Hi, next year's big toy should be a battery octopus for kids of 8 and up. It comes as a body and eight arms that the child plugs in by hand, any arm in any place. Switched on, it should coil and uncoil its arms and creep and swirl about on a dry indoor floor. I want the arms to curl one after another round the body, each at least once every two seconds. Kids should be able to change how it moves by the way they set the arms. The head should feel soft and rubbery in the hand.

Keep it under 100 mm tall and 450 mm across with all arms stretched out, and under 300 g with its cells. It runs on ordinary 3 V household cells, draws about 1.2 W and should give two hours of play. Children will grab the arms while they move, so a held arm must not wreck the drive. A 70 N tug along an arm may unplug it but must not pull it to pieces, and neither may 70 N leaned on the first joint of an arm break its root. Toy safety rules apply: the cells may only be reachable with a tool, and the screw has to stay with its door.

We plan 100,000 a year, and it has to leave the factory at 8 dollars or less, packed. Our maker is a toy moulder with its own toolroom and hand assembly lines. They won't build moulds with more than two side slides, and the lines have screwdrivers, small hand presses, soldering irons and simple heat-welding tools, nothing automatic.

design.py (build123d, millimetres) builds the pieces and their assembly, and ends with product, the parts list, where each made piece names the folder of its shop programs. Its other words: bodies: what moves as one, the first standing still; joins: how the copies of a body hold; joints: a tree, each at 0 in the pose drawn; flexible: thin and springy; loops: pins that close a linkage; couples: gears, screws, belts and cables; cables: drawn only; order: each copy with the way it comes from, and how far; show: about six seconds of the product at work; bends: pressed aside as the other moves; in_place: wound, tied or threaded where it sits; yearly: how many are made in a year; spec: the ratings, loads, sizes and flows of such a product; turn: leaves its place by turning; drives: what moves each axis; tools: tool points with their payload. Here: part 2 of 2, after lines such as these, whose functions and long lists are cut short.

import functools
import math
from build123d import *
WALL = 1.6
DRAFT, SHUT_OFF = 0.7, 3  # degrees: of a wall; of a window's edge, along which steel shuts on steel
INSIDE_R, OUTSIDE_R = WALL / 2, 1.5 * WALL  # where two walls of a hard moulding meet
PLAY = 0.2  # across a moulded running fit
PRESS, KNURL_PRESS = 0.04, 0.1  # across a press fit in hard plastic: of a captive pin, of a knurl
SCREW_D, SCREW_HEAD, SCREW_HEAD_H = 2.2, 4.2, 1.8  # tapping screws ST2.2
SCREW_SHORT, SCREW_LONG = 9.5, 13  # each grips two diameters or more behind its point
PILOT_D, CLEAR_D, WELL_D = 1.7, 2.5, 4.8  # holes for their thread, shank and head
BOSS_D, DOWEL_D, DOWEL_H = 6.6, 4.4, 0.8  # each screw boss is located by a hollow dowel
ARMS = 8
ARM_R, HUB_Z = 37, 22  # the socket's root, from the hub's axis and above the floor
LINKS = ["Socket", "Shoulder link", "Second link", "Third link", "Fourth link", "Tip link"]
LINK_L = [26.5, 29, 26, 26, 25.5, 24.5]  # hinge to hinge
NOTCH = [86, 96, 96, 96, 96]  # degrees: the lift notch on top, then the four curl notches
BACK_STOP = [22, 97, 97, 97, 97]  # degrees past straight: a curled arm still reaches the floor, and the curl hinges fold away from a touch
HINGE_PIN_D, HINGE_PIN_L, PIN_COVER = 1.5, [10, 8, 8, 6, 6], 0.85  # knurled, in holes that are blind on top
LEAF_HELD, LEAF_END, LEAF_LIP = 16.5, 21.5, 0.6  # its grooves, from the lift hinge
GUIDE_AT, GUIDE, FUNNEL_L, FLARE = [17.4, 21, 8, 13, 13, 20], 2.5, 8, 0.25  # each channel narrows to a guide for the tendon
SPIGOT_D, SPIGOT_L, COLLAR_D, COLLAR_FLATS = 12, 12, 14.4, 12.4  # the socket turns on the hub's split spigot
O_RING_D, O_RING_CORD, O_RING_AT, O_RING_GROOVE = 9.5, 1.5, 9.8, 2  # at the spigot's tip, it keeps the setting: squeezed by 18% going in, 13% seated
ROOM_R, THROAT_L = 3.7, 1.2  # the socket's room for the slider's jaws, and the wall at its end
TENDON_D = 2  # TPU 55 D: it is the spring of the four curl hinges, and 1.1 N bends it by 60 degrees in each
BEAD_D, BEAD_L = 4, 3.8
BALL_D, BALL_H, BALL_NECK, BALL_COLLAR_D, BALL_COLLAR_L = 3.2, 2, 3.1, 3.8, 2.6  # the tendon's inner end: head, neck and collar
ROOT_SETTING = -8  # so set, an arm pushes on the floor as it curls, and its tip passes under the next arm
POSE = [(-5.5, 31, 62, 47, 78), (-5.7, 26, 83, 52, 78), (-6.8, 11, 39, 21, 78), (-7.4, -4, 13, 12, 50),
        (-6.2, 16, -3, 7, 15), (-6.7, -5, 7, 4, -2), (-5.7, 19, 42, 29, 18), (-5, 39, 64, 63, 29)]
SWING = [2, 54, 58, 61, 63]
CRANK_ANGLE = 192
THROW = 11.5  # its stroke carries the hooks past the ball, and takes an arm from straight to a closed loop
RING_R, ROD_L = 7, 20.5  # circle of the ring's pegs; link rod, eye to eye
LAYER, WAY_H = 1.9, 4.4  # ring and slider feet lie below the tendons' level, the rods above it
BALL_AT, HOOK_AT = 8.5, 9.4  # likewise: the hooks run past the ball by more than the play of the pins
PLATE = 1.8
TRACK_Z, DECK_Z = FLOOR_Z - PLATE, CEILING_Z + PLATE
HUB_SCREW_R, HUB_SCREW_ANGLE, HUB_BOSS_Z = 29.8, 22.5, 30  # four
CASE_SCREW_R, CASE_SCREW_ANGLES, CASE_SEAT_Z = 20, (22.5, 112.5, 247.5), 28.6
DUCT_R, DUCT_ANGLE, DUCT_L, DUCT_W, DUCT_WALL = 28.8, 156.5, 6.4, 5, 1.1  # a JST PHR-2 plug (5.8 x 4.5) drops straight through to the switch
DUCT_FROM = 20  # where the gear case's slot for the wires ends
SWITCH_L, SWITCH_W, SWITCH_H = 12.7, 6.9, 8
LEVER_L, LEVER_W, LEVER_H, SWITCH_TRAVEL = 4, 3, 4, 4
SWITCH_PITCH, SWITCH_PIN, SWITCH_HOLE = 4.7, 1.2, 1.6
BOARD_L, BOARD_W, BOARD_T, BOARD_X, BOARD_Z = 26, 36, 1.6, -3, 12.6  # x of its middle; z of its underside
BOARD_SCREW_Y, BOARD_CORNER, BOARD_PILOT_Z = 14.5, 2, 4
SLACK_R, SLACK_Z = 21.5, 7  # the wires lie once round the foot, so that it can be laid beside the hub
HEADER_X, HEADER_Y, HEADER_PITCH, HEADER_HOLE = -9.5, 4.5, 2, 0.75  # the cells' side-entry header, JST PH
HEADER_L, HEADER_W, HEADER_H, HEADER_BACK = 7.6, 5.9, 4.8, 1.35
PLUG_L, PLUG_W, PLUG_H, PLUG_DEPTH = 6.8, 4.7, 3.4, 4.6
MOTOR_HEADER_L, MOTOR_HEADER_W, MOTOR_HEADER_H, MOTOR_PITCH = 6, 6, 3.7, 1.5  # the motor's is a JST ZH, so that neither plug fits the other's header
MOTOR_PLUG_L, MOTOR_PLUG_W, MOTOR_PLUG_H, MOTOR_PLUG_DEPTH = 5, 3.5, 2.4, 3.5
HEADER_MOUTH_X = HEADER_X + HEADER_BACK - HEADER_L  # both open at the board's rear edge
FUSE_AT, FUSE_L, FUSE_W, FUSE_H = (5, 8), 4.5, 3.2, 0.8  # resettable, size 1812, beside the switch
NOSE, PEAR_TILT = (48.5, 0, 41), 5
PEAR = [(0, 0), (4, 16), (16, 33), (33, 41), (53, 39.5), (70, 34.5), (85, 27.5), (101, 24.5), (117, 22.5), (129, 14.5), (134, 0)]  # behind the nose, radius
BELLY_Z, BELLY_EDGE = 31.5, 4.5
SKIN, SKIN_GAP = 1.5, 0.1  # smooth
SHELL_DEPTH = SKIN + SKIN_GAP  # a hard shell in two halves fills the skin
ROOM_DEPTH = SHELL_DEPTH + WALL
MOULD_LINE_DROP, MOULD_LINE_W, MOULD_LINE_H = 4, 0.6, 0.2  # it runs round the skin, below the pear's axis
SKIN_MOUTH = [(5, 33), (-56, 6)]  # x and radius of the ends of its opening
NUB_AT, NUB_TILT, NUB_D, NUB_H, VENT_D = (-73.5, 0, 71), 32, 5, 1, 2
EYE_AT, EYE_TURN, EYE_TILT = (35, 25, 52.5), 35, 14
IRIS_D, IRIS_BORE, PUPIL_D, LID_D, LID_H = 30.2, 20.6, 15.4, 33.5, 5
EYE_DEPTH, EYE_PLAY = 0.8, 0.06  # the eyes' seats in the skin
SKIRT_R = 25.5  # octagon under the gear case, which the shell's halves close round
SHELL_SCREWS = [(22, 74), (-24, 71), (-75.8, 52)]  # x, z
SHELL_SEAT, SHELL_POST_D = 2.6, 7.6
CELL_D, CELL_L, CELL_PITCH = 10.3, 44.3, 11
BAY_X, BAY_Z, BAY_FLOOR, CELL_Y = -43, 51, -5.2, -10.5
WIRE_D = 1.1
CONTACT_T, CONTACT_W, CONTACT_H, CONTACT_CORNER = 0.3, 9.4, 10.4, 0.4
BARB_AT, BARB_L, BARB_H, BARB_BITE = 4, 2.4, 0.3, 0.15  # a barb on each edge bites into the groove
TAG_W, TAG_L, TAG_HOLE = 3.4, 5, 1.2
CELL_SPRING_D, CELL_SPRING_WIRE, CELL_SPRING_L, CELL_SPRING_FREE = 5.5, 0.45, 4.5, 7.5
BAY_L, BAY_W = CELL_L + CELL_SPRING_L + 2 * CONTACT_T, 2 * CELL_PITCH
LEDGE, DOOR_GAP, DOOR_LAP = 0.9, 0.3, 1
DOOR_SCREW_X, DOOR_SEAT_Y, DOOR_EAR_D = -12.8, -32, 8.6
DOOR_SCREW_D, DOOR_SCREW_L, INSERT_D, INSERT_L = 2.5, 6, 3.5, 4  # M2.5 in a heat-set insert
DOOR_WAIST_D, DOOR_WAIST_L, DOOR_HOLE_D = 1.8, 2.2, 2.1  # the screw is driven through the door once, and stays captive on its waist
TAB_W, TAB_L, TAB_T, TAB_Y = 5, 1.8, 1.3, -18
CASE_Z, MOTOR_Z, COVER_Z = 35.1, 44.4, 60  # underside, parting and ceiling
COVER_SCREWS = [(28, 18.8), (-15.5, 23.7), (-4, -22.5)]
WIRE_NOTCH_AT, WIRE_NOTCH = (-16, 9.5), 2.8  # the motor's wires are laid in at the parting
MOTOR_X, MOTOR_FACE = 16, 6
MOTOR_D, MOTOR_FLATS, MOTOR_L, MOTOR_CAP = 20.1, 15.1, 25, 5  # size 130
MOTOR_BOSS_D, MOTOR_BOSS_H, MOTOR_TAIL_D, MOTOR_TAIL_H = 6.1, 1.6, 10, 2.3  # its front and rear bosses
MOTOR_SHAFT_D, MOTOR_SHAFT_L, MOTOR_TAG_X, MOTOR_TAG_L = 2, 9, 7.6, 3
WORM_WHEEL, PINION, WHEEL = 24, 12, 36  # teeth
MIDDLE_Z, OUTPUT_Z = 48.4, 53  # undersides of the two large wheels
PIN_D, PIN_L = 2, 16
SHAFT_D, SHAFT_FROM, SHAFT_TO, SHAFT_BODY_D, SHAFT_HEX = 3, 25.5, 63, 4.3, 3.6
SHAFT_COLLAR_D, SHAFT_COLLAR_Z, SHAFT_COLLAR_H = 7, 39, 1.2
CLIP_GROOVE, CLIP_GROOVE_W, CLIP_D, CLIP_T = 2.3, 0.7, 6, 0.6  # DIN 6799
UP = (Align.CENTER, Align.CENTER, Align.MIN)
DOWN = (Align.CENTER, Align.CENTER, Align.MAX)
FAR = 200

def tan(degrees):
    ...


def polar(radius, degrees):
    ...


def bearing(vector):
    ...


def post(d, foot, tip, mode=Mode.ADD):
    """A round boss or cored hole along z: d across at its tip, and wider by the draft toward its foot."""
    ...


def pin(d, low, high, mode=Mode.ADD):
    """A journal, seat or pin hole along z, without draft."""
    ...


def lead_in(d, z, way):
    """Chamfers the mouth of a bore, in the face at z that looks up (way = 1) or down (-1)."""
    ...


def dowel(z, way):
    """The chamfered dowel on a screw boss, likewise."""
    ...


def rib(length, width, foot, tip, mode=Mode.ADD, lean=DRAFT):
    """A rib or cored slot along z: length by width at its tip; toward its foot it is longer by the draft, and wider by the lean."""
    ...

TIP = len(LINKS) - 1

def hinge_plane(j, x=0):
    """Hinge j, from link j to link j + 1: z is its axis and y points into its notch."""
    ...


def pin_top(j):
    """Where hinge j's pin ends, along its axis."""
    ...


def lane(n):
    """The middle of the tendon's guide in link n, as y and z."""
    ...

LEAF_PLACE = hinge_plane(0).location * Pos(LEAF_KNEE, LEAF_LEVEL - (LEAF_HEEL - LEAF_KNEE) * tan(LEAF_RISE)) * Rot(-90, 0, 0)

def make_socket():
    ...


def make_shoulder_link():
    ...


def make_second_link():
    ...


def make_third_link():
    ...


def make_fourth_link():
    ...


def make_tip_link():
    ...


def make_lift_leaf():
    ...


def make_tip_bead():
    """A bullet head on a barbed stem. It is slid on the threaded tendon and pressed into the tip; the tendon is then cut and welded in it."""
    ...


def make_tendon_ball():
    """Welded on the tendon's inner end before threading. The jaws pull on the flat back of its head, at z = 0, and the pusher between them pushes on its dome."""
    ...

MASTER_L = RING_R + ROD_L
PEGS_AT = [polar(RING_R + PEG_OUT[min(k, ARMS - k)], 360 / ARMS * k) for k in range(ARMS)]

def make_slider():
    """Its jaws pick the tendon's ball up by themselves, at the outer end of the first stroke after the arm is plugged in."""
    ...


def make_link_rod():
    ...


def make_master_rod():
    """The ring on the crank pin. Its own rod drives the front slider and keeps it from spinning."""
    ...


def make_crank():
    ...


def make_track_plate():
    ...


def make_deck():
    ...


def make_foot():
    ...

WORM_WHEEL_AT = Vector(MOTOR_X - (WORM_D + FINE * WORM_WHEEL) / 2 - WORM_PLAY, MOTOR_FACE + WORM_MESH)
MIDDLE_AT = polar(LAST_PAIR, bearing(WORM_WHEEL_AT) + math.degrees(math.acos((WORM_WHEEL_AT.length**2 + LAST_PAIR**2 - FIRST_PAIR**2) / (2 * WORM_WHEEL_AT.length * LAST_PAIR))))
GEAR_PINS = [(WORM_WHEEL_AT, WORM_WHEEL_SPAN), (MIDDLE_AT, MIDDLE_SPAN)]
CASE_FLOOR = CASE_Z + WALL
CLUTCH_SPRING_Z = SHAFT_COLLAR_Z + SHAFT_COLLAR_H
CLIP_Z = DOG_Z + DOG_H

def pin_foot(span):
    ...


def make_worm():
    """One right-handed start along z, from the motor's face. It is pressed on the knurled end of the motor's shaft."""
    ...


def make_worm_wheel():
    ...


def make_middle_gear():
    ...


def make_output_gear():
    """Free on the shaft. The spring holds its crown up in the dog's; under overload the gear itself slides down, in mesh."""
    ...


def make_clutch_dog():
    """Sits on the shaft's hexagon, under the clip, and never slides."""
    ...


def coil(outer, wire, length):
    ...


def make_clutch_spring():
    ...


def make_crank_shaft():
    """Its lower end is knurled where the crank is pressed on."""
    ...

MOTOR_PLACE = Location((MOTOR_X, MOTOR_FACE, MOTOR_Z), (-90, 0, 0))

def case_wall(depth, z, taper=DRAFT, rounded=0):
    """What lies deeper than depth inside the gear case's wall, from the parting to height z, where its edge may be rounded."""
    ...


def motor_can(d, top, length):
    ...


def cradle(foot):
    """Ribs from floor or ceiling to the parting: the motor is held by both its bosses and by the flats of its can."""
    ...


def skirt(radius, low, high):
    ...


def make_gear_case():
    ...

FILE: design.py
def make_gear_cover():
    with BuildPart() as room:
        add(case_wall(WALL, COVER_Z))
        add(cradle(COVER_Z), mode=Mode.SUBTRACT)
        upright = [e for e in room.edges(Select.NEW) if e.bounding_box().size.Z > COVER_Z - MOTOR_Z - 1 and e.center().X > MOTOR_X + MOTOR_D / 2]  # the long rib joins the wall
        fillet(room.faces().sort_by(Axis.Z)[-1].edges() + upright, INSIDE_R)
    with BuildPart() as cover:
        add(case_wall(0, COVER_Z + WALL, rounded=OUTSIDE_R))
        with Locations(*COVER_SCREWS):
            post(BOSS_D, MOTOR_Z, MOTOR_Z + WALL)
            dowel(MOTOR_Z, -1)
            pin(CLEAR_D - 0.1, MOTOR_Z - DOWEL_H, MOTOR_Z + WALL, Mode.SUBTRACT)
        add(room.part, mode=Mode.SUBTRACT)
        post(SHAFT_COLLAR_D - 1, COVER_Z, CLIP_Z + CLIP_T + PLAY)
        post(SHAFT_COLLAR_D - 1, COVER_Z + WALL, SHAFT_TO)
        pin(SHAFT_D + PLAY, CLIP_Z, SHAFT_TO, Mode.SUBTRACT)
        lead_in(SHAFT_D + PLAY, CLIP_Z + CLIP_T + PLAY, -1)
        for at, span in GEAR_PINS:
            with Locations(at):
                post(PIN_D + 2.2, COVER_Z, span[1] + PLAY)
                end = pin_foot(span) + PIN_L + PLAY  # blind, so that the pin can't wander out
                pin(PIN_D + PLAY / 2, span[1], end, Mode.SUBTRACT)
                if end + 1.4 < COVER_Z:
                    post(PIN_D, COVER_Z + WALL, end + 1.4, Mode.SUBTRACT)
                lead_in(PIN_D + PLAY, span[1] + PLAY, -1)
    return cover.part


# ---------------------------------------------------------------- Mantle; side is 1 for the left half (+y) and -1 for the right
PEAR_PLANE = Plane(NOSE, x_dir=(-1, 0, tan(PEAR_TILT)), z_dir=(0, -1, 0))
SIDEWAYS = Plane.XZ  # its z points out of the right half
DOOR_REAR = BAY_X - BAY_L / 2 - LEDGE
WELL_FLOOR = {1: SHELL_SEAT, -1: SCREW_SHORT - SHELL_SEAT + 0.6}  # from the seam: under the screws' heads, and past their tips


def eye_plane(side):
    look = polar(1, side * EYE_TURN) + Vector(0, 0, tan(EYE_TILT))
    return Plane((EYE_AT[0], side * EYE_AT[1], EYE_AT[2]), x_dir=polar(1, side * EYE_TURN + 90), z_dir=look)


MOULD_LINE = Plane(NOSE, x_dir=PEAR_PLANE.x_dir, z_dir=(tan(PEAR_TILT), 0, 1)).offset(-MOULD_LINE_DROP)
NUB_PLANE = Plane(NUB_AT, x_dir=(0, 1, 0), z_dir=(-tan(NUB_TILT), 0, 1))


@functools.cache
def pear(depth, side):
    """All that lies deeper than depth under one half of the mantle's outside, with draft on its belly."""
    ends = [Vector(0, 1), Vector(0, -1)]
    outside = Edge.make_spline([Vector(p) for p in PEAR], ends, scale=False)
    points = [Vector(depth, 0), *[outside @ (k / 24) + (outside % (k / 24)).rotate(Axis.Z, -90) * depth for k in range(1, 24)], Vector(PEAR[-1][0] - depth, 0)]
    belly = Plane((0, 0, BELLY_Z + depth), z_dir=(0, -side * tan(DRAFT), 1))
    with BuildPart() as solid:
        with BuildSketch(PEAR_PLANE):
            with BuildLine():
                add(Edge.make_spline(points, ends, scale=False))
                Line(points[-1], points[0])
            make_face()
        revolve(axis=Axis(NOSE, PEAR_PLANE.x_dir * -side), revolution_arc=180)
        split(bisect_by=belly)
        fillet([e for e in solid.faces().filter_by(belly)[0].edges() if e.geom_type != GeomType.LINE], BELLY_EDGE - depth)
        with Locations(eye_plane(side).offset(-depth)):  # a flat for the eye, and on the outside a low lid round it
            if not depth:
                with Locations((0, 0, 0.5)):
                    Cone((LID_D + LID_H) / 2, LID_D / 2 - 0.25, LID_H + 0.5, align=DOWN)
            Cylinder(IRIS_D, 20, align=UP, mode=Mode.SUBTRACT)
    return solid.part


def whole_pear(depth):
    with BuildPart() as solid:
        add(pear(depth, 1))
        add(pear(depth, -1))
    return solid.part


def skin_mouth():
    (front_x, front_r), (rear_x, rear_r) = SKIN_MOUTH
    side = math.degrees(math.acos((rear_r - front_r) / (front_x - rear_x)))
    front, rear = ([Vector(x, 0) + polar(r, a) for a in (side, end, -side)] for x, r, end in ((front_x, front_r, 0), (rear_x, rear_r, 180)))
    with BuildPart() as mouth:
        with BuildSketch(Plane.XY.offset(BELLY_Z - 1)):
            with BuildLine():
                ThreePointArc(*front)
                ThreePointArc(*rear)
                Line(front[0], rear[0])
                Line(front[2], rear[2])
            make_face()
        extrude(amount=SKIN + 1.5)
    return mouth.part


def make_skin():
    with BuildPart() as line:
        add(whole_pear(-MOULD_LINE_H))
        with Locations(MOULD_LINE):
            Box(2 * FAR, FAR, MOULD_LINE_W, mode=Mode.INTERSECT)
        with Locations(eye_plane(1), eye_plane(-1)):
            Cylinder(LID_D / 2 + 0.5, 2 * LID_H, mode=Mode.SUBTRACT)
    with BuildPart() as skin:
        add(whole_pear(0))
        add(line.part)
        with Locations(NUB_PLANE):
            Cone(NUB_D / 2 + 1.2, NUB_D / 2 - 0.4, 2 * NUB_H)
        add(whole_pear(SKIN), mode=Mode.SUBTRACT)
        add(skin_mouth(), mode=Mode.SUBTRACT)
        with Locations(NUB_PLANE):
            pin(VENT_D, 0, 2 * NUB_H, Mode.SUBTRACT)
        with Locations(eye_plane(1), eye_plane(-1)):
            pin(IRIS_D + EYE_PLAY, -EYE_DEPTH, 1, Mode.SUBTRACT)
            pin(IRIS_BORE - EYE_PLAY, -EYE_DEPTH, 0)
            pin(PUPIL_D + EYE_PLAY, -EYE_DEPTH, 1, Mode.SUBTRACT)
    return skin.part


def make_eye_ring():
    with BuildPart() as ring:
        with BuildSketch(Plane.XZ):
            with BuildLine():
                inner, outer = IRIS_BORE / 2, IRIS_D / 2
                Polyline((inner, 0), (inner, -EYE_DEPTH), (outer, -EYE_DEPTH), (outer, -0.1))
                ThreePointArc((outer, -0.1), ((inner + outer) / 2, 0.45), (inner, 0))
            make_face()
        revolve(axis=Axis.Z)
    return ring.part


def make_eye_lens():
    with BuildPart() as lens:
        with BuildSketch(Plane.XZ):
            with BuildLine():
                Polyline((0, 0.7), (0, -EYE_DEPTH), (PUPIL_D / 2, -EYE_DEPTH), (PUPIL_D / 2, 0))
                TangentArc((0, 0.7), (PUPIL_D / 2, 0), tangent=(1, 0))
            make_face()
        revolve(axis=Axis.Z)
    return lens.part


def shell_screws():
    return Locations(*[SIDEWAYS.location * Pos(at) for at in SHELL_SCREWS])


def bay_prism(more, floor, ear=False):
    """The bay's outline, larger by more, drawn out through the right side from y = floor; or that of the ear for the door's screw."""
    with BuildPart() as prism:
        with BuildSketch(SIDEWAYS.offset(-floor)):
            if ear:
                with Locations((DOOR_SCREW_X - 2, BAY_Z)):
                    SlotCenterToCenter(4, DOOR_EAR_D + 2 * more)
            else:
                with Locations((BAY_X, BAY_Z)):
                    RectangleRounded(BAY_L + 2 * more, BAY_W + 2 * more, 0.3 + more)
        extrude(amount=40 + floor, taper=-DRAFT)
    return prism.part


def contact_plane(end, z):
    """Where a contact plate stands on the bay's floor, at its front (1) or rear (-1) end: z points at the cell."""
    return Plane((BAY_X + end * BAY_L / 2, BAY_FLOOR, z), x_dir=(0, 0, -end), z_dir=(-end, 0, 0))


CONTACTS = [(contact_plane(1, BAY_Z + CELL_PITCH / 2), CONTACT_W), (contact_plane(1, BAY_Z - CELL_PITCH / 2), CONTACT_W), (contact_plane(-1, BAY_Z), CELL_PITCH + CONTACT_W)]


def shell_half(side, room):
    """A half shell round its room, with its three screw posts and its half of the octagon round the gear case's skirt."""
    out = -side
    with BuildPart() as posts:
        with shell_screws():
            post(SHELL_POST_D, out * 40, 0)
        add(pear(SHELL_DEPTH + WALL / 2, side), mode=Mode.INTERSECT)
    with BuildPart() as shell:
        add(pear(SHELL_DEPTH, side))
        add(room, mode=Mode.SUBTRACT)
        add(posts.part)
        add(skirt(SKIRT_R + PLAY, BELLY_Z, CASE_Z + 1), mode=Mode.SUBTRACT)
        with shell_screws():
            post(WELL_D, out * 45, out * WELL_FLOOR[side], Mode.SUBTRACT)
    return shell.part


def make_left_shell():
    with BuildPart() as shell:
        add(shell_half(1, pear(ROOM_DEPTH, 1)))
        with shell_screws():
            pin(CLEAR_D, -SHELL_SEAT, 0, Mode.SUBTRACT)
            pin(DOWEL_D + PLAY, -DOWEL_H - PLAY, 0, Mode.SUBTRACT)
    return shell.part


def door_recess():
    with BuildPart() as recess:
        add(bay_prism(LEDGE + DOOR_GAP, CELL_Y))
        add(pear(ROOM_DEPTH + 0.1, -1), mode=Mode.SUBTRACT)
        add(bay_prism(DOOR_GAP, DOOR_SEAT_Y + WALL, ear=True))
    return recess.part


def tab_window():
    """Opens the bay's rear wall from inside, and leaves a lip over the door's tab."""
    with BuildPart() as window:
        with Locations(SIDEWAYS.location * Pos(DOOR_REAR - DOOR_GAP - TAB_L / 2 - 0.2, BAY_Z)):
            rib(TAB_L + 0.4, TAB_W + 0.6, 0, -TAB_Y)
    return window.part


def make_right_shell():
    door_screw = SIDEWAYS.location * Pos(DOOR_SCREW_X, BAY_Z)
    seat = -DOOR_SEAT_Y - WALL
    with BuildPart() as bay:
        add(bay_prism(LEDGE + DOOR_GAP + DOOR_LAP, BAY_FLOOR + WALL))
        fillet(bay.faces().sort_by(Axis.Y)[-1].edges(), OUTSIDE_R)
        add(bay_prism(DOOR_GAP + DOOR_LAP + 0.2, DOOR_SEAT_Y + 2 * WALL, ear=True))
        with Locations(door_screw):
            post(2 * INSERT_D, seat - WALL, seat - INSERT_L - 1.2)
    with BuildPart() as room:
        add(pear(ROOM_DEPTH, -1))
        add(bay.part, mode=Mode.SUBTRACT)
        fillet(room.edges(Select.NEW), INSIDE_R)  # where the bay's walls meet the shell
    with BuildPart() as shell:
        add(shell_half(-1, room.part))
        add(bay_prism(0, BAY_FLOOR), mode=Mode.SUBTRACT)
        with Locations(SIDEWAYS):  # cheeks with grooves for the contacts; they stand less proud than a cell's plus pole
            cheeks = [(end, way * (BAY_W / 2 - 0.4), 2.2) for end in (1, -1) for way in (1, -1)] + [(1, 0, 2.8)]
            for end, z, wide in cheeks:
                with Locations((BAY_X + end * (BAY_L / 2 - 0.2), BAY_Z + z)):
                    rib(1.2, wide, -BAY_FLOOR, -BAY_FLOOR + CONTACT_H - 2)
        fillet([e for e in shell.edges().filter_by(Axis.X) if abs(e.center().Y - BAY_FLOOR) < 0.01 and e.length > CELL_L], INSIDE_R)  # along the cells
        add(door_recess(), mode=Mode.SUBTRACT)
        for plane, wide in CONTACTS:
            with Locations(plane):
                Box(wide - 2 * BARB_BITE, CONTACT_H, CONTACT_T, align=(Align.CENTER, Align.MIN, Align.MIN), mode=Mode.SUBTRACT)
        for plane, _ in CONTACTS[:2]:
            with Locations(plane):  # the solder tags go through the floor
                Box(TAG_W + 0.4, TAG_L, 1.2, align=(Align.CENTER, Align.MAX, Align.MIN), mode=Mode.SUBTRACT)
        add(tab_window(), mode=Mode.SUBTRACT)
        with Locations((DOOR_REAR - DOOR_GAP, TAB_Y + TAB_T + 0.6, BAY_Z)):
            Box(3, 10, TAB_W + 0.6, align=(Align.MIN, Align.MAX, Align.CENTER), mode=Mode.SUBTRACT)
        with Locations(door_screw):
            post(INSERT_D - 0.4, seat, seat - INSERT_L - 2, Mode.SUBTRACT)
        with shell_screws():
            dowel(0, -1)
            post(PILOT_D - 0.1, -DOWEL_H, SCREW_SHORT, Mode.SUBTRACT)
    return shell.part


def make_battery_door():
    with BuildPart() as ribs:
        with Locations(SIDEWAYS):  # they keep the cells down
            with Locations((BAY_X - CELL_L / 4, BAY_Z), (BAY_X + CELL_L / 4, BAY_Z)):
                rib(1, BAY_W - 6, 40, -CELL_Y + CELL_D / 2 + 0.3)
        with Locations((DOOR_REAR - 0.1, TAB_Y + TAB_T + 0.1, BAY_Z)):
            Box(2, 10, TAB_W, align=(Align.MIN, Align.MAX, Align.CENTER))
        add(pear(SHELL_DEPTH + WALL / 2, -1), mode=Mode.INTERSECT)
    with BuildPart() as door:
        add(bay_prism(LEDGE, CELL_Y))
        add(pear(ROOM_DEPTH, -1), mode=Mode.SUBTRACT)
        add(bay_prism(0, DOOR_SEAT_Y + WALL, ear=True))
        add(pear(SHELL_DEPTH, -1), mode=Mode.INTERSECT)
        add(ribs.part)
        with Locations((DOOR_REAR + 1, TAB_Y + 0.1, BAY_Z)):
            Box(TAB_L + 1, TAB_T, TAB_W, align=(Align.MAX, Align.MIN, Align.CENTER))
        with Locations(SIDEWAYS.location * Pos(DOOR_SCREW_X, BAY_Z)):
            post(2 * DOOR_SCREW_D + 0.6, 40, -DOOR_SEAT_Y, Mode.SUBTRACT)
            pin(DOOR_HOLE_D, 0, 40, Mode.SUBTRACT)
            lead_in(DOOR_HOLE_D, -DOOR_SEAT_Y, 1)
    return door.part


# ---------------------------------------------------------------- Electrics
def contact_outline(wide, tag):
    """Corners of a contact's blank, each with its radius; wide is taken over the barbs."""
    edge = wide / 2 - BARB_H
    half = [(TAG_W / 2, -TAG_L, CONTACT_CORNER), (TAG_W / 2, 0, CONTACT_CORNER)] if tag else []
    half += [(edge, 0, CONTACT_CORNER), (edge, BARB_AT, 0), (wide / 2, BARB_AT + BARB_L, 0), (edge, BARB_AT + BARB_L + BARB_H, 0), (edge, CONTACT_H, CONTACT_CORNER)]
    return half + [(-x, y, r) for x, y, r in reversed(half)]


def contact_plate(wide, tag):
    corners = contact_outline(wide, tag)
    with BuildPart() as contact:
        with BuildSketch() as blank:
            Polygon(*[(x, y) for x, y, _ in corners], align=None)
            fillet([blank.vertices().sort_by_distance((x, y, 0))[0] for x, y, r in corners if r], CONTACT_CORNER)
            if tag:
                with Locations((0, TAG_W / 2 - TAG_L)):
                    Circle(TAG_HOLE / 2, mode=Mode.SUBTRACT)
        extrude(amount=CONTACT_T)
    return contact.part


def make_end_contact():
    return contact_plate(CONTACT_W, tag=True)


def make_bridge_contact():
    return contact_plate(CELL_PITCH + CONTACT_W, tag=False)


def make_cell_spring():
    return coil(CELL_SPRING_D, CELL_SPRING_WIRE, CELL_SPRING_L)


def make_switch_board():
    with BuildPart() as board:
        with BuildSketch():
            with Locations((BOARD_X, 0)):
                RectangleRounded(BOARD_L, BOARD_W, BOARD_CORNER)
            with Locations((0, BOARD_SCREW_Y), (0, -BOARD_SCREW_Y)):
                Circle(CLEAR_D / 2, mode=Mode.SUBTRACT)
            with GridLocations(SWITCH_PITCH, 0, 3, 1):
                Circle(SWITCH_HOLE / 2, mode=Mode.SUBTRACT)
            with Locations((HEADER_X, HEADER_Y)):
                with GridLocations(0, HEADER_PITCH, 1, 2):
                    Circle(HEADER_HOLE / 2, mode=Mode.SUBTRACT)
        extrude(amount=BOARD_T)
    return board.part


# ---------------------------------------------------------------- Bought parts
def make_motor():
    with BuildPart() as motor:
        add(motor_can(MOTOR_D, 0, MOTOR_L - MOTOR_CAP))
        fillet(motor.faces().sort_by(Axis.Z)[-1].edges(), 0.9)
        add(motor_can(MOTOR_D - 1, MOTOR_CAP - MOTOR_L, MOTOR_CAP))  # plastic end cap
        pin(MOTOR_BOSS_D, 0, MOTOR_BOSS_H)
        pin(MOTOR_TAIL_D, -MOTOR_L - MOTOR_TAIL_H, -MOTOR_L)
        pin(MOTOR_SHAFT_D + 0.04, -2.6, MOTOR_BOSS_H, Mode.SUBTRACT)
        with Locations((-MOTOR_TAG_X, 0, -MOTOR_L), (MOTOR_TAG_X, 0, -MOTOR_L)):
            Box(0.4, 2, MOTOR_TAG_L, align=DOWN)
    return motor.part


def make_motor_shaft():
    with BuildPart() as shaft:
        pin(MOTOR_SHAFT_D, -2.5, MOTOR_SHAFT_L)
        chamfer(shaft.edges().group_by(Axis.Z)[-1], 0.2)
    return shaft.part


def make_switch():
    with BuildPart() as body:
        Box(SWITCH_L - 0.4, SWITCH_W - 0.4, SWITCH_H, align=UP)
        with Locations((0, 0, SWITCH_H)):
            Box(SWITCH_L, SWITCH_W, SWITCH_H - 0.8, align=DOWN)  # steel frame
            Box(LEVER_L + SWITCH_TRAVEL + 0.2, LEVER_W + 0.2, 2, mode=Mode.SUBTRACT)
        with GridLocations(SWITCH_PITCH, 0, 3, 1):
            Box(SWITCH_PIN, 0.4, 3.2, align=DOWN)
    return body.part


def make_switch_lever():
    with BuildPart() as lever:
        with Locations((-SWITCH_TRAVEL / 2, 0, SWITCH_H - 0.95)):
            Box(LEVER_L, LEVER_W, LEVER_H + 0.95, align=UP)
    return lever.part


def make_header():
    """JST S2B-PH-K, open toward -x."""
    with BuildPart() as header:
        with Locations((HEADER_BACK, 0, HEADER_H / 2)):
            Box(HEADER_L, HEADER_W, HEADER_H, align=(Align.MAX, Align.CENTER, Align.CENTER))
        with Locations((HEADER_BACK - HEADER_L + PLUG_DEPTH, 0, HEADER_H / 2)):
            Box(PLUG_L, PLUG_W - PRESS, PLUG_H - PRESS, align=(Align.MAX, Align.CENTER, Align.CENTER), mode=Mode.SUBTRACT)
            Box(PLUG_L, 1.2, HEADER_H, align=(Align.MAX, Align.CENTER, Align.MIN), mode=Mode.SUBTRACT)  # keyway
        with GridLocations(0, HEADER_PITCH, 1, 2):
            Box(0.5, 0.5, 3.2, align=DOWN)
    return header.part


def make_plug():
    """JST PHR-2, where it sits in its header."""
    with BuildPart() as plug:
        with Locations((HEADER_BACK - HEADER_L + PLUG_DEPTH, 0, HEADER_H / 2)):
            Box(PLUG_L, PLUG_W, PLUG_H, align=(Align.MAX, Align.CENTER, Align.CENTER))
            Box(PLUG_DEPTH, 1, HEADER_H / 2, align=(Align.MAX, Align.CENTER, Align.MIN))
    return plug.part

def make_motor_header():
    """JST S2B-ZR-SM4A-TF, surface mounted, from its mouth, which is open toward -x."""
    with BuildPart() as header:
        with Locations((0, 0, MOTOR_HEADER_H / 2)):
            Box(MOTOR_HEADER_L, MOTOR_HEADER_W, MOTOR_HEADER_H, align=(Align.MIN, Align.CENTER, Align.CENTER))
        with Locations((MOTOR_PLUG_DEPTH, 0, MOTOR_HEADER_H / 2)):
            Box(MOTOR_PLUG_L, MOTOR_PLUG_W - PRESS, MOTOR_PLUG_H - PRESS, align=(Align.MAX, Align.CENTER, Align.CENTER), mode=Mode.SUBTRACT)
            Box(MOTOR_PLUG_L, 1.2, MOTOR_HEADER_H, align=(Align.MAX, Align.CENTER, Align.MIN), mode=Mode.SUBTRACT)  # keyway
        with Locations((MOTOR_HEADER_L, 0)):
            with GridLocations(0, MOTOR_PITCH, 1, 2):
                Box(1.4, 0.5, 0.5, align=UP)  # solder tails
    return header.part


def make_motor_plug():
    """JST ZHR-2, where it sits in its header."""
    with BuildPart() as plug:
        with Locations((MOTOR_PLUG_DEPTH, 0, MOTOR_HEADER_H / 2)):
            Box(MOTOR_PLUG_L, MOTOR_PLUG_W, MOTOR_PLUG_H, align=(Align.MAX, Align.CENTER, Align.CENTER))
            Box(MOTOR_PLUG_DEPTH, 1, MOTOR_HEADER_H / 2, align=(Align.MAX, Align.CENTER, Align.MIN))
    return plug.part


def make_fuse():
    with BuildPart() as fuse:
        Box(FUSE_L, FUSE_W, FUSE_H, align=UP)
    return fuse.part


def make_cell():
    with BuildPart() as cell:
        pin(CELL_D, 0, CELL_L - 1.2)
        chamfer(cell.edges().filter_by(GeomType.CIRCLE), 0.4)
        pin(3.7, CELL_L - 1.2, CELL_L)
    return cell.part


def pan_screw(d, length, head_d, head_h, point):
    with BuildPart() as screw:
        with BuildSketch(Plane.XZ):
            Polygon((0, -length), (point[0], -length), (d / 2, point[1] - length), (d / 2, 0), (head_d / 2, 0), (head_d / 2, 0.55 * head_h), (head_d / 3, head_h), (0, head_h), align=None)
        revolve(axis=Axis.Z)
        with Locations((0, 0, head_h)):  # cross recess
            Box(0.5 * head_d, 0.5, head_h, mode=Mode.SUBTRACT)
            Box(0.5, 0.5 * head_d, head_h, mode=Mode.SUBTRACT)
    return screw.part


def make_short_screw():
    return pan_screw(SCREW_D, SCREW_SHORT, SCREW_HEAD, SCREW_HEAD_H, (0.2, 0.8 * SCREW_D))


def make_long_screw():
    return pan_screw(SCREW_D, SCREW_LONG, SCREW_HEAD, SCREW_HEAD_H, (0.2, 0.8 * SCREW_D))


def make_door_screw():
    with BuildPart() as screw:
        add(pan_screw(DOOR_SCREW_D, DOOR_SCREW_L, 2 * DOOR_SCREW_D, 2.1, (0.95, 0.3)))
        pin(DOOR_SCREW_D + 1, -DOOR_WAIST_L, 0, Mode.SUBTRACT)
        pin(DOOR_WAIST_D, -DOOR_WAIST_L, 0)
    return screw.part


def make_insert():
    with BuildPart() as insert:
        pin(INSERT_D, -INSERT_L, 0)
        pin(DOOR_SCREW_D, -INSERT_L, 0, Mode.SUBTRACT)
    return insert.part


def steel_pin(d, length):
    with BuildPart() as axle:
        pin(d, 0, length)
        chamfer(axle.edges().filter_by(GeomType.CIRCLE), 0.2)
    return axle.part


def make_gear_pin():
    return steel_pin(PIN_D, PIN_L)


def make_lift_pin():
    return steel_pin(HINGE_PIN_D, HINGE_PIN_L[0])


def make_inner_pin():
    return steel_pin(HINGE_PIN_D, HINGE_PIN_L[1])


def make_outer_pin():
    return steel_pin(HINGE_PIN_D, HINGE_PIN_L[3])


def make_o_ring():
    with BuildPart() as ring:
        Torus((O_RING_D + O_RING_CORD) / 2, O_RING_CORD / 2)
    return ring.part


def make_e_clip():
    with BuildPart() as clip:
        with BuildSketch():
            Circle(CLIP_D / 2)
            Circle(CLIP_GROOVE / 2, mode=Mode.SUBTRACT)
            Rectangle(CLIP_D, 0.84 * CLIP_GROOVE, align=(Align.MIN, Align.CENTER), mode=Mode.SUBTRACT)
        extrude(amount=CLIP_T)
    return clip.part


# ---------------------------------------------------------------- Where everything stands
EACH = range(ARMS)
HUB = Pos(0, 0, HUB_Z)
FLIP = Rot(180, 0, 0)


def heading(k):
    return 360 / ARMS * k


def radial_drive(angle):
    """For a crank angle: the ring's place, and each slider's ring peg and distance from the hub's axis."""
    centre = polar(THROW, angle)
    swing = -math.degrees(math.asin(centre.Y / MASTER_L))
    pegs = [centre + at.rotate(Axis.Z, swing) for at in PEGS_AT]
    along = [p.rotate(Axis.Z, -heading(k)) for k, p in enumerate(pegs)]
    return Pos(centre) * Rot(0, 0, swing), pegs, [p.X + math.sqrt(ROD_L**2 - p.Y**2) for p in along]


def arm_places(k):
    places = [Rot(0, 0, heading(k)) * Pos(ARM_R, 0, HUB_Z) * Rot(ROOT_SETTING, 0, 0)]
    for j, angle in enumerate(POSE[k]):
        places.append(places[j] * hinge_plane(j, LINK_L[j]).location * Rot(0, 0, angle) * hinge_plane(j).location.inverse())
    return places


def pin_place(arm, j):
    return arm[j + 1] * hinge_plane(j).location * Pos(0, 0, pin_top(j) - HINGE_PIN_L[j])


def meshed(angle, direction):
    """The angle of a pinion that meshes with a wheel at this angle, and lies in this direction from it."""
    return direction + 180 + 180 / PINION + (direction - angle) * WHEEL / PINION


ring_place, ring_pegs, slider_r = radial_drive(CRANK_ANGLE)
sliders = [HUB * Rot(0, 0, heading(k)) * Pos(slider_r[k], 0) for k in EACH]
rods = [HUB * Pos(ring_pegs[k]) * Rot(0, 0, bearing(polar(slider_r[k], heading(k)) - ring_pegs[k])) for k in EACH]
arms = [arm_places(k) for k in EACH]
crank_place = Rot(0, 0, CRANK_ANGLE)
middle_angle = meshed(CRANK_ANGLE, bearing(MIDDLE_AT))
worm_wheel_angle = meshed(middle_angle, bearing(WORM_WHEEL_AT - MIDDLE_AT))
rotor_place = MOTOR_PLACE * Rot(0, 0, 180 - WORM_WHEEL * worm_wheel_angle)
board_place = Pos(0, 0, BOARD_Z + BOARD_T) * FLIP
switch_place = board_place * Pos(0, 0, BOARD_T)
header_place, motor_header_place = switch_place * Pos(HEADER_X, HEADER_Y), switch_place * Pos(HEADER_MOUTH_X, -HEADER_Y)
plug_back = switch_place * Pos(HEADER_MOUTH_X + PLUG_DEPTH - PLUG_L, HEADER_Y, HEADER_H / 2)
motor_plug_back = motor_header_place * Pos(MOTOR_PLUG_DEPTH - MOTOR_PLUG_L, 0, MOTOR_HEADER_H / 2)
ON_PLATE = Pos(0, BAY_FLOOR - CELL_Y, CONTACT_T)
cell_springs = [CONTACTS[1][0].location * ON_PLATE, CONTACTS[2][0].location * Pos(CELL_PITCH / 2, 0) * ON_PLATE]
door_screw_place = SIDEWAYS.location * Pos(DOOR_SCREW_X, BAY_Z, -DOOR_SEAT_Y)

if __name__ == "__main__":
    links = [make_socket(), make_shoulder_link(), make_second_link(), make_third_link(), make_fourth_link(), make_tip_link()]
    bead, ball, slider, rod = make_tip_bead(), make_tendon_ball(), make_slider(), make_link_rod()
    leaf, lift_pin, inner_pin, outer_pin = make_lift_leaf(), make_lift_pin(), make_inner_pin(), make_outer_pin()
    eye_ring, eye_lens, gear_pin, contact, cell_spring, cell = make_eye_ring(), make_eye_lens(), make_gear_pin(), make_end_contact(), make_cell_spring(), make_cell()
    o_ring, short_screw, long_screw = make_o_ring(), make_short_screw(), make_long_screw()
    assembly = Compound(children=[
        make_track_plate(),  # Track plate-1
        make_deck(),  # Deck-1
        make_foot(),  # Foot-1
        *[Pos(polar(HUB_SCREW_R, HUB_SCREW_ANGLE + 90 * k)) * Pos(0, 0, TRACK_Z - PLATE) * FLIP * long_screw for k in range(4)],  # Long screw
        HUB * crank_place * make_crank(),  # Crank-1
        HUB * ring_place * make_master_rod(),  # Master rod-1
        *[place * rod for place in rods[1:]],  # Link rod
        *[place * slider for place in sliders],  # Slider
        *[place * Pos(BALL_AT, 0) * Rot(0, 90, 0) * ball for place in sliders],  # Tendon ball
        *[arm[0] * Pos(O_RING_AT, 0) * Rot(0, 90, 0) * o_ring for arm in arms],  # O-ring
        *[arm[0] * links[0] for arm in arms],  # Socket
        *[arm[1] * links[1] for arm in arms],  # Shoulder link
        *[arm[2] * links[2] for arm in arms],  # Second link
        *[arm[3] * links[3] for arm in arms],  # Third link
        *[arm[4] * links[4] for arm in arms],  # Fourth link
        *[arm[5] * links[5] for arm in arms],  # Tip link
        *[arm[5] * Pos(LINK_L[TIP], 0) * Rot(0, 90, 0) * bead for arm in arms],  # Tip bead
        *[arm[1] * LEAF_PLACE * leaf for arm in arms],  # Lift leaf
        *[pin_place(arm, 0) * lift_pin for arm in arms],  # Lift pin
        *[pin_place(arm, j) * inner_pin for arm in arms for j in (1, 2)],  # Inner pin
        *[pin_place(arm, j) * outer_pin for arm in arms for j in (3, 4)],  # Outer pin
        make_gear_case(),  # Gear case-1
        make_gear_cover(),  # Gear cover-1
        *[Pos(*at, MOTOR_Z + WALL) * short_screw for at in COVER_SCREWS],  # Short screw
        *[Pos(polar(CASE_SCREW_R, a)) * Pos(0, 0, CASE_SEAT_Z - 2) * FLIP * short_screw for a in CASE_SCREW_ANGLES],  # Short screw
        MOTOR_PLACE * make_motor(),  # Motor-1
        rotor_place * make_motor_shaft(),  # Motor shaft-1
        rotor_place * make_worm(),  # Worm-1
        *[Pos(at) * Pos(0, 0, pin_foot(span)) * gear_pin for at, span in GEAR_PINS],  # Gear pin
        Pos(WORM_WHEEL_AT) * Rot(0, 0, worm_wheel_angle) * make_worm_wheel(),  # Worm wheel-1
        Pos(MIDDLE_AT) * Rot(0, 0, middle_angle) * make_middle_gear(),  # Middle gear-1
        crank_place * make_output_gear(),  # Output gear-1
        crank_place * make_clutch_dog(),  # Clutch dog-1
        Pos(0, 0, CLUTCH_SPRING_Z) * make_clutch_spring(),  # Clutch spring-1
        crank_place * make_crank_shaft(),  # Crank shaft-1
        Pos(0, 0, CLIP_Z) * make_e_clip(),  # E-clip-1
        make_left_shell(),  # Left shell-1
        make_right_shell(),  # Right shell-1
        *[SIDEWAYS.location * Pos(*at, -SHELL_SEAT) * FLIP * short_screw for at in SHELL_SCREWS],  # Short screw
        make_battery_door(),  # Battery door-1
        door_screw_place * make_door_screw(),  # Door screw-1
        door_screw_place * Pos(0, 0, -WALL) * make_insert(),  # Insert-1
        *[eye_plane(side).location * eye_ring for side in (1, -1)],  # Eye ring
        *[eye_plane(side).location * eye_lens for side in (1, -1)],  # Eye lens
        make_skin(),  # Skin-1
        *[plane.location * contact for plane, _ in CONTACTS[:2]],  # End contact
        CONTACTS[2][0].location * make_bridge_contact(),  # Bridge contact-1
        *[place * cell_spring for place in cell_springs],  # Cell spring
        *[place * Pos(0, 0, CELL_SPRING_L) * cell for place in cell_springs],  # Cell
        board_place * make_switch_board(),  # Switch board-1
        switch_place * make_switch(),  # Switch-1
        switch_place * make_switch_lever(),  # Switch lever-1
        header_place * make_header(),  # Header-1
        header_place * make_plug(),  # Plug-1
        motor_header_place * make_motor_header(),  # Motor header-1
        motor_header_place * make_motor_plug(),  # Motor plug-1
        switch_place * Pos(*FUSE_AT) * make_fuse(),  # Fuse-1
        *[Pos(0, y, BOARD_Z + BOARD_T) * short_screw for y in (BOARD_SCREW_Y, -BOARD_SCREW_Y)],  # Short screw
    ])


# ---------------------------------------------------------------- The product
def point(place, *at):
    return [round(v, 3) for v in (place * Pos(*at)).position]


def way(place, *along):
    return [round(v, 5) for v in (place * Pos(*along)).position - place.position]


def copies(name, first, last):
    return [f"{name}-{k}" for k in range(first, last + 1)]


def made(name, material, finish):
    return {name: {"folder": name.lower().replace(" ", "_"), "material": material, "finish": finish}}


def put(names, come_from=None, travel=None):
    return {"put": [names] if isinstance(names, str) else names, **({"from": come_from, "travel": travel} if come_from else {})}


ABOVE, BELOW, LEFT, RIGHT = [0, 0, 1], [0, 0, -1], [0, 1, 0], [0, -1, 0]
HINGES = ["lift", "curl A", "curl B", "curl C", "curl D"]
ARM_PURPLE, SKIN_PURPLE, LIME, NATURAL = "#8540ad plastic", "#9c4aad plastic", "#c3cc2a plastic", "#f1eee4 plastic"
MOTOR = "small brushed DC motor 130, 3 V, 12000 rpm, knurled shaft"
SWITCH = "slide switch SPDT, 12.7 x 6.9, 4 mm travel, lever 4, 3 A"
POM = "acetal (POM)"


def arm_joints(k):
    n = k + 1
    bodies = [f"{name.lower()} {n}" for name in LINKS]
    joints = [{"name": f"tendon {n}", "type": "slide", "on": "frame", "moves": f"slider {n}", "at": point(sliders[k], BALL_AT, 0, 0), "axis": way(sliders[k], 1, 0, 0),
               "range": [round(f(radial_drive(a)[2][k] for a in range(0, 360, 5)) - slider_r[k] + more, 1) for f, more in ((min, -0.1), (max, 0.1))]},
              {"name": f"setting {n}", "type": "hinge", "on": "frame", "moves": bodies[0], "at": point(arms[k][0], SPIGOT_L / 2, 0, 0), "axis": way(arms[k][0], 1, 0, 0),
               # an arm is let straight before it is turned, to clear its neighbours
               "after": {"crank": (heading(k - 0.5) - CRANK_ANGLE) % 360}, "holds_by": [f"O-ring-{n}", f"Socket-{n}"]}]
    for j, name in enumerate(HINGES):
        hinge = arms[k][j + 1] * hinge_plane(j).location
        joints.append({"name": f"{name} {n}", "type": "hinge", "on": bodies[j], "moves": bodies[j + 1], "at": point(hinge, 0, 0, 0), "axis": way(hinge, 0, 0, 1),
                       "range": [-BACK_STOP[j] - POSE[k][j], NOTCH[j] - POSE[k][j]]})
    return joints


def hinge_pins(k):
    return [f"Lift pin-{k + 1}", *copies("Inner pin", 2 * k + 1, 2 * k + 2), *copies("Outer pin", 2 * k + 1, 2 * k + 2)]


def tendon(k):
    """From the ball in its slider, through each link's guide and across each notch, to the bead. All eight are cut alike, on the straight arm."""
    clear = 6.5  # of each curl hinge
    through = [[f"slider {k + 1}", point(sliders[k], BALL_AT + BALL_NECK + 1, 0, 0), way(sliders[k], 1, 0, 0)]]
    for n, place in enumerate(arms[k]):
        if n == 0:
            spots = [(GUIDE_AT[0] - THROAT_L, 0, 0), (GUIDE_AT[0], 0, 0)]
        elif n < TIP:
            spots = [(clear, *lane(n)), (LINK_L[n] - clear, *lane(n))]
        else:
            spots = [(clear, lane(n - 1)[0] - 0.2, 0), (GUIDE_AT[n], 0, 0), (LINK_L[n] + BEAD_L - 0.4, 0, 0)]
        through += [[f"{LINKS[n].lower()} {k + 1}", point(place, *at), way(place, 1, 0, 0)] for at in spots]
    return {"d": TENDON_D, "finish": LIME, "through": through}


def lead(finish, start, back, pitch, pole, order):
    """A wire from its tag, through the gear case's slot, down the duct and once round the foot to one pole in the back of a plug."""
    radial, beside, offset = Rot(0, 0, DUCT_ANGLE), 1.05 * WIRE_D * (1.5 - order), polar(0.75 * WIRE_D, 45 + 90 * order)
    down = [(point(radial, r, beside, z), BELOW) for r, z in ((DUCT_FROM + 1.6, CASE_FLOOR + 1.5), (DUCT_FROM + 1.6, CASE_Z - 1), (DUCT_R, DECK_Z + 1), (DUCT_R, TRACK_Z - 1))]
    slack = [(point(Rot(0, 0, a), SLACK_R - offset.X, 0, SLACK_Z - offset.Y), way(Rot(0, 0, a), 0, -1, 0)) for a in range(90, -140, -50)]
    x, y, z = point(back, 0, pole * pitch / 2, 0)
    bend = 4.9 - pole * 0.6
    points = [*start, *down, *slack, ([x - bend, y - bend, z - 1 - offset.Y], LEFT), ([x, y, z], [1, 0, 0])]
    return {"d": WIRE_D, "finish": finish, "through": [["frame", at, along] for at, along in points]}


def from_cell(k):
    """Out of the bay's floor, and down to the slot."""
    x, y, z = point(CONTACTS[k][0].location, 0, TAG_W / 2 - TAG_L, CONTACT_T)
    return [([x, y, z], [-0.5, 1, 0]), ([x - 2.2, y + 9.3 - 1.2 * k, z - 6], BELOW)][:2 - k]


def from_motor(pole):
    """From its tag along the gear case's wall, behind the posts, and out through the notch."""
    z = MOTOR_Z - 2.4 - 0.6 * pole
    past_tail = [([MOTOR_X, -22.4, z], [-1, 0, 0]), ([MOTOR_X - 10, -22.2, z], [-1, 0.1, 0])] if pole > 0 else []
    return [(point(MOTOR_PLACE, pole * MOTOR_TAG_X, 0, -MOTOR_L - MOTOR_TAG_L + 0.6), [-1, -0.2 - 0.2 * pole, -0.4]), *past_tail, ([-0.5, -18, z], [-0.67, 0.74, 0]),
            ([-9, -8.6, z], [-0.67, 0.74, 0]), ([-12.4, 4.5, z], LEFT), ([WIRE_NOTCH_AT[0], WIRE_NOTCH_AT[1] - 0.6 * pole, MOTOR_Z - WIRE_NOTCH / 2], [-1, 0, 0])]


def arm_steps(k):
    """The arm is pinned together, and its tendon threaded from the socket. The buyer plugs it in, and the slider picks the ball up."""
    n, ways = k + 1, [way(place, 1, 0, 0) for place in arms[k]]
    steps = [put(f"Socket-{n}"), {"group": f"shoulder {n}", "steps": [put(f"Shoulder link-{n}"), put(f"Lift leaf-{n}", way(arms[k][1], -1, 0, 0), LEAF_END + 4)]}]
    lift, slack = arms[k][1] * hinge_plane(0).location, -BACK_STOP[0] - POSE[k][0]  # the shoulder goes on at its back stop, where the leaf presses least
    shoulder = {"put": [f"@shoulder {n}"], "turn": {"at": point(lift, 0, 0, 0), "axis": way(lift, 0, 0, 1), "angle": slack}, "path": [way(lift * Rot(0, 0, slack), 8, 0, 0)]}
    for j, hinge_pin in enumerate(hinge_pins(k)):
        steps += [put(f"{LINKS[j + 1]}-{n}", ways[j + 1], 8) if j else shoulder, put(hinge_pin, way(pin_place(arms[k], j), 0, 0, -1), 14)]
    steps += [put(f"Tendon ball-{n}", way(arms[k][0], -1, 0, 0), 18), put(f"Tip bead-{n}", ways[TIP], 8)]
    return [put(f"O-ring-{n}", ways[0], 4), {"group": f"arm {n}", "steps": steps}, put(f"@arm {n}", ways[0], 30)]


product = {
    "name": "Robo-X robotic octopus",
    "yearly": 100000,
    "pieces": {
        **made("Skin", "TPE", SKIN_PURPLE), **made("Eye ring", "TPE", "#ff8a47 plastic"), **made("Eye lens", "TPE", "#1d1a22 plastic"),
        **{k: v for name in ("Left shell", "Right shell", "Battery door") for k, v in made(name, "ABS", SKIN_PURPLE).items()},
        **{k: v for name in ("Track plate", "Deck", "Foot") for k, v in made(name, "ABS", ARM_PURPLE).items()},
        **{k: v for name in LINKS for k, v in made(name, "PP", ARM_PURPLE).items()},
        **made("Tip bead", "TPU", LIME), **made("Tendon ball", "TPU", LIME),
        **made("Gear case", POM, "#e4e0d0 plastic"), **made("Gear cover", POM, "#e4e0d0 plastic"),
        **{k: v for name in ("Worm", "Middle gear", "Clutch dog", "Crank", "Link rod") for k, v in made(name, POM, NATURAL).items()},
        **{k: v for name in ("Worm wheel", "Output gear", "Master rod", "Slider") for k, v in made(name, "PA6", NATURAL).items()},
        **made("Crank shaft", "cold-heading steel C10C", "zinc steel"), **made("Clutch spring", "spring steel", "steel"),
        "Lift leaf": {"folder": "lift_leaf", "material": "stainless spring steel 301", "finish": "stainless", "flexible": True},
        **made("End contact", "brass C260", "nickel"), **made("Bridge contact", "brass C260", "nickel"), **made("Cell spring", "spring steel", "nickel"),
        **made("Switch board", "FR4", "green plastic"),
        "Motor": {"bought": MOTOR, "material": "steel", "finish": "zinc steel", "grams": 16.6},
        "Motor shaft": {"bought": MOTOR, "material": "steel", "finish": "steel", "grams": 0.27},
        "Switch": {"bought": SWITCH, "material": "zinc steel", "finish": "zinc steel", "grams": 1.54},
        "Switch lever": {"bought": SWITCH, "material": "pom", "finish": "black plastic", "grams": 0.3},
        "Header": {"bought": "JST S2B-PH-K header, 2 poles, 2 A", "material": "PA6", "finish": "white plastic", "grams": 0.2},
        "Plug": {"bought": "JST PHR-2 plug, 2 poles, 2 A", "material": "PA6", "finish": "white plastic", "grams": 0.1},
        "Motor header": {"bought": "JST S2B-ZR-SM4A-TF header, 2 poles, 1 A", "material": "PA6", "finish": "white plastic", "grams": 0.15},
        "Motor plug": {"bought": "JST ZHR-2 plug, 2 poles, 1 A", "material": "PA6", "finish": "white plastic", "grams": 0.05},
        "Fuse": {"bought": "resettable fuse, size 1812, holds 0.5 A, trips at 1 A", "material": "FR4", "finish": "black plastic", "grams": 0.05},
        "O-ring": {"bought": f"ORING {O_RING_D}x{O_RING_CORD}", "material": "rubber NBR"},
        "Cell": {"bought": "CELL AAA"},
        "Gear pin": {"bought": f"ISO2338 {PIN_D}x{PIN_L}"},
        **{name: {"bought": f"knurled pin {HINGE_PIN_D} x {length}, steel", "material": "steel", "finish": "zinc steel", "grams": round(0.0138 * length, 2)}
           for name, length in zip(("Lift pin", "Inner pin", "Outer pin"), (HINGE_PIN_L[0], HINGE_PIN_L[1], HINGE_PIN_L[3]))},
        "E-clip": {"bought": f"DIN6799 {CLIP_GROOVE}"},
        "Short screw": {"bought": f"TAPPING {SCREW_D}x{SCREW_SHORT}"},
        "Long screw": {"bought": f"TAPPING {SCREW_D}x{SCREW_LONG}"},
        "Door screw": {"bought": f"captive thread-forming pan head screw M{DOOR_SCREW_D} x {DOOR_SCREW_L}, waisted", "material": "steel", "finish": "zinc steel", "grams": 0.42,
                       "threads": [{"male": True, "d": DOOR_SCREW_D, "pitch": 0.45, "from": [0, 0, -DOOR_WAIST_L], "to": [0, 0, -DOOR_SCREW_L]}]},
        "Insert": {"bought": f"INSERT M{DOOR_SCREW_D}x{INSERT_L}"},
    },
    "bodies": {
        "frame": ["Track plate-1"],
        "crank": ["Crank-1", "Crank shaft-1", "Output gear-1", "Clutch dog-1", "Clutch spring-1", "E-clip-1"],
        "middle gear": ["Middle gear-1"], "worm wheel": ["Worm wheel-1"], "rotor": ["Motor shaft-1", "Worm-1"],
        "master rod": ["Master rod-1"], "switch lever": ["Switch lever-1"],
        **{f"rod {k + 1}": [f"Link rod-{k}"] for k in EACH[1:]},
        **{f"slider {k + 1}": [f"Slider-{k + 1}", f"Tendon ball-{k + 1}"] for k in EACH},
        **{f"socket {k + 1}": [f"Socket-{k + 1}"] for k in EACH},
        **{f"{LINKS[n].lower()} {k + 1}": [f"{LINKS[n]}-{k + 1}", hinge_pins(k)[n - 1]] + [f"Lift leaf-{k + 1}"] * (n == 1) + [f"Tip bead-{k + 1}"] * (n == TIP)
           for k in EACH for n in range(1, TIP + 1)},
    },
    "joins": [
        ["Worm-1", "Motor shaft-1", "press"], ["Crank-1", "Crank shaft-1", "press"],
        *[[name, "Gear case-1", "press"] for name in copies("Gear pin", 1, 2)],
        *[[f"Tip bead-{k + 1}", f"Tip link-{k + 1}", "press"] for k in EACH],
        *[[f"Tendon ball-{k + 1}", f"Slider-{k + 1}", "snap"] for k in EACH],
        *[[hinge_pin, f"{link}-{k + 1}", "press"] for k in EACH for hinge_pin, link in zip(hinge_pins(k), LINKS[1:])],
        *[[f"Lift leaf-{k + 1}", f"Shoulder link-{k + 1}", "press"] for k in EACH],
        *[[name, "Skin-1", "weld"] for name in copies("Eye ring", 1, 2) + copies("Eye lens", 1, 2)],
        ["Insert-1", "Right shell-1", "press"],  # it is pressed in hot, and the plastic flows into its knurl
        *[[name, "Right shell-1", "press"] for name in ("End contact-1", "End contact-2", "Bridge contact-1")],
        ["Cell spring-1", "End contact-2", "solder"], ["Cell spring-2", "Bridge contact-1", "solder"],
        *[[name, "Switch board-1", "solder"] for name in ("Switch-1", "Header-1", "Motor header-1", "Fuse-1")],
        ["Plug-1", "Header-1", "press"], ["Motor plug-1", "Motor header-1", "press"],  # held by their friction locks, and pulled by hand
    ],
    "joints": [
        {"name": "crank", "type": "hinge", "on": "frame", "moves": "crank", "at": [0, 0, CASE_Z], "axis": ABOVE},
        {"name": "middle gear", "type": "hinge", "on": "frame", "moves": "middle gear", "at": point(Pos(MIDDLE_AT), 0, 0, OUTPUT_Z), "axis": ABOVE},
        {"name": "worm wheel", "type": "hinge", "on": "frame", "moves": "worm wheel", "at": point(Pos(WORM_WHEEL_AT), 0, 0, MIDDLE_Z), "axis": ABOVE},
        {"name": "rotor", "type": "hinge", "on": "frame", "moves": "rotor", "at": point(MOTOR_PLACE, 0, 0, 0), "axis": LEFT},
        {"name": "ring", "type": "hinge", "on": "crank", "moves": "master rod", "at": point(HUB * ring_place, 0, 0, 0), "axis": ABOVE},
        *[{"name": f"rod {k + 1}", "type": "hinge", "on": "master rod", "moves": f"rod {k + 1}", "at": point(rods[k], 0, 0, LAYER / 2), "axis": ABOVE} for k in EACH[1:]],
        *[joint for k in EACH for joint in arm_joints(k)],
        {"name": "switch", "type": "slide", "on": "frame", "moves": "switch lever", "at": point(switch_place, 0, 0, SWITCH_H), "axis": [1, 0, 0], "range": [0, SWITCH_TRAVEL]},
    ],
    "loops": [{"between": [f"rod {k + 1}" if k else "master rod", f"slider {k + 1}"], "at": point(sliders[k], 0, 0, LAYER / 2), "axis": ABOVE} for k in EACH],
    "couples": [
        # The motor drives, and the worm can't be turned back; the train is counted from the crank
        {"follows": "middle gear", "drive": "crank", "ratio": -WHEEL / PINION, "between": ["Middle gear-1", "Output gear-1"]},
        {"follows": "worm wheel", "drive": "middle gear", "ratio": -WHEEL / PINION, "between": ["Worm wheel-1", "Middle gear-1"]},
        {"follows": "rotor", "drive": "worm wheel", "ratio": -WORM_WHEEL, "between": ["Worm-1", "Worm wheel-1"]},
        *[{"follows": f"{name} {k + 1}", "drive": f"tendon {k + 1}", "ratio": -SWING[j] / (2 * THROW), "cable": True}
          for k in EACH for j, name in enumerate(HINGES)],
    ],
    "bends": [[f"Lift leaf-{k + 1}", f"Socket-{k + 1}"] for k in EACH],
    # 0.7 mN m x 216 x 0.35 at 9600 rpm; the greased clutch limits the peak
    "drives": [{"joint": "crank", "by": ["Motor-1", "Motor shaft-1"], "rated": 0.053, "peak": 0.1, "speed": 265}],
    "tools": [{"on": f"Tip bead-{k + 1}", "at": point(arms[k][TIP], LINK_L[TIP] + BEAD_L, 0, 0), "payload_kg": 0} for k in EACH],  # it carries nothing
    # One rail: 3 V from two AAA cells, 0.3 to 0.45 A running and 0.75 A while the clutch slips. The fuse holds 0.5 A and is sure to trip at 1 A; a stalled motor draws 1.2 A.
    # Plus tag, red wire, PH plug, resettable fuse, slide switch (the only stop), ZH plug, yellow wire, motor, blue wire, ZH plug, PH plug, black wire, minus tag.
    "cables": [
        *[tendon(k) for k in EACH],
        lead("red plastic", from_cell(0), plug_back, HEADER_PITCH, 1, 1), lead("black plastic", from_cell(1), plug_back, HEADER_PITCH, -1, 0),
        lead("yellow plastic", from_motor(1), motor_plug_back, MOTOR_PITCH, 1, 2), lead("blue plastic", from_motor(-1), motor_plug_back, MOTOR_PITCH, -1, 3),
    ],
    "order": [
        put("Track plate-1"), put(copies("Slider", 1, ARMS), ABOVE, 8), put("Master rod-1", ABOVE, 8), put(copies("Link rod", 1, ARMS - 1), ABOVE, 8),
        # Gears, clutch and tracks are greased as they go in. The motor comes with its finished lead, which is laid in the case's notch.
        {"group": "drive", "steps": [
            put("Gear case-1"), put(copies("Gear pin", 1, 2), ABOVE, 12), put("Worm wheel-1", ABOVE, 20), put("Middle gear-1", ABOVE, 16),
            {"group": "motor", "steps": [put(["Motor-1", "Motor shaft-1"]), put("Worm-1", LEFT, 10)]}, put("@motor", ABOVE, 26),
            {"group": "clutch", "steps": [put("Crank shaft-1"), put("Clutch spring-1", ABOVE, 25), put("Output gear-1", ABOVE, 16), put("Clutch dog-1", ABOVE, 10), put("E-clip-1", [-1, 0, 0], 16)]},
            put("@clutch", ABOVE, 38), put("Gear cover-1", ABOVE, 22), put(copies("Short screw", 1, 3), ABOVE, 25),
            put("Deck-1", BELOW, 14), put(copies("Short screw", 4, 6), BELOW, 18), put("Crank-1", BELOW, 14)]},
        put("@drive", ABOVE, 10),
        # So does the right half. Its plug is dropped down the duct, then the motor's smaller one beside the wires, before the left half closes over them.
        {"group": "right half", "steps": [
            put("Right shell-1"), put("Insert-1", RIGHT, 16), put("End contact-1", RIGHT, 42),
            {"group": "minus", "steps": [put("End contact-2"), put("Cell spring-1", [-1, 0, 0], 5)]}, put("@minus", RIGHT, 42),
            {"group": "bridge", "steps": [put("Bridge contact-1"), put("Cell spring-2", [1, 0, 0], 5)]}, put("@bridge", RIGHT, 38)]},
        put("@right half", RIGHT, 50), put("Left shell-1", LEFT, 50), put(copies("Short screw", 7, 9), LEFT, 50),
        {"group": "foot", "steps": [
            put("Foot-1"),
            {"group": "board", "steps": [put("Switch board-1"), put(["Switch-1", "Switch lever-1"], BELOW, 6), put(["Header-1", "Motor header-1", "Fuse-1"], BELOW, 6),
                                         put(["Plug-1", "Motor plug-1"], [-1, 0, 0], 8)]},
            put("@board", ABOVE, 22), put(copies("Short screw", 10, 11), ABOVE, 14)]},
        put("@foot", BELOW, 8), put(copies("Long screw", 1, 4), BELOW, 32),
        put(copies("Cell", 1, 2), RIGHT, 42),
        {"put": ["Battery door-1"], "turn": {"at": [DOOR_REAR, TAB_Y, BAY_Z], "axis": ABOVE, "angle": -7}, "path": [[1.3, -0.25, 0], [1, -1.5, 0], [0, -30, 0]]},
        put("Door screw-1", RIGHT, 18),
        {"group": "skin", "steps": [put("Skin-1"), *[put([f"Eye ring-{k}", f"Eye lens-{k}"], way(eye_plane(side).location, 0, 0, 1), 10) for k, side in ((1, 1), (2, -1))]]},
        {"put": ["@skin"], "in_place": "opened"},  # its mouth is stretched over the shell like a sock
        *[step for k in EACH for step in arm_steps(k)],
    ],
    "show": [{"move": {"switch": SWITCH_TRAVEL}, "seconds": 0.4}, {"move": {"crank": 1440}, "seconds": 5.4, "steady": True}, {"move": {"switch": 0}, "seconds": 0.4}],
    "spec": {"grams": 289, "volts": 3, "watts": 1.2, "run_hours": 2},
}
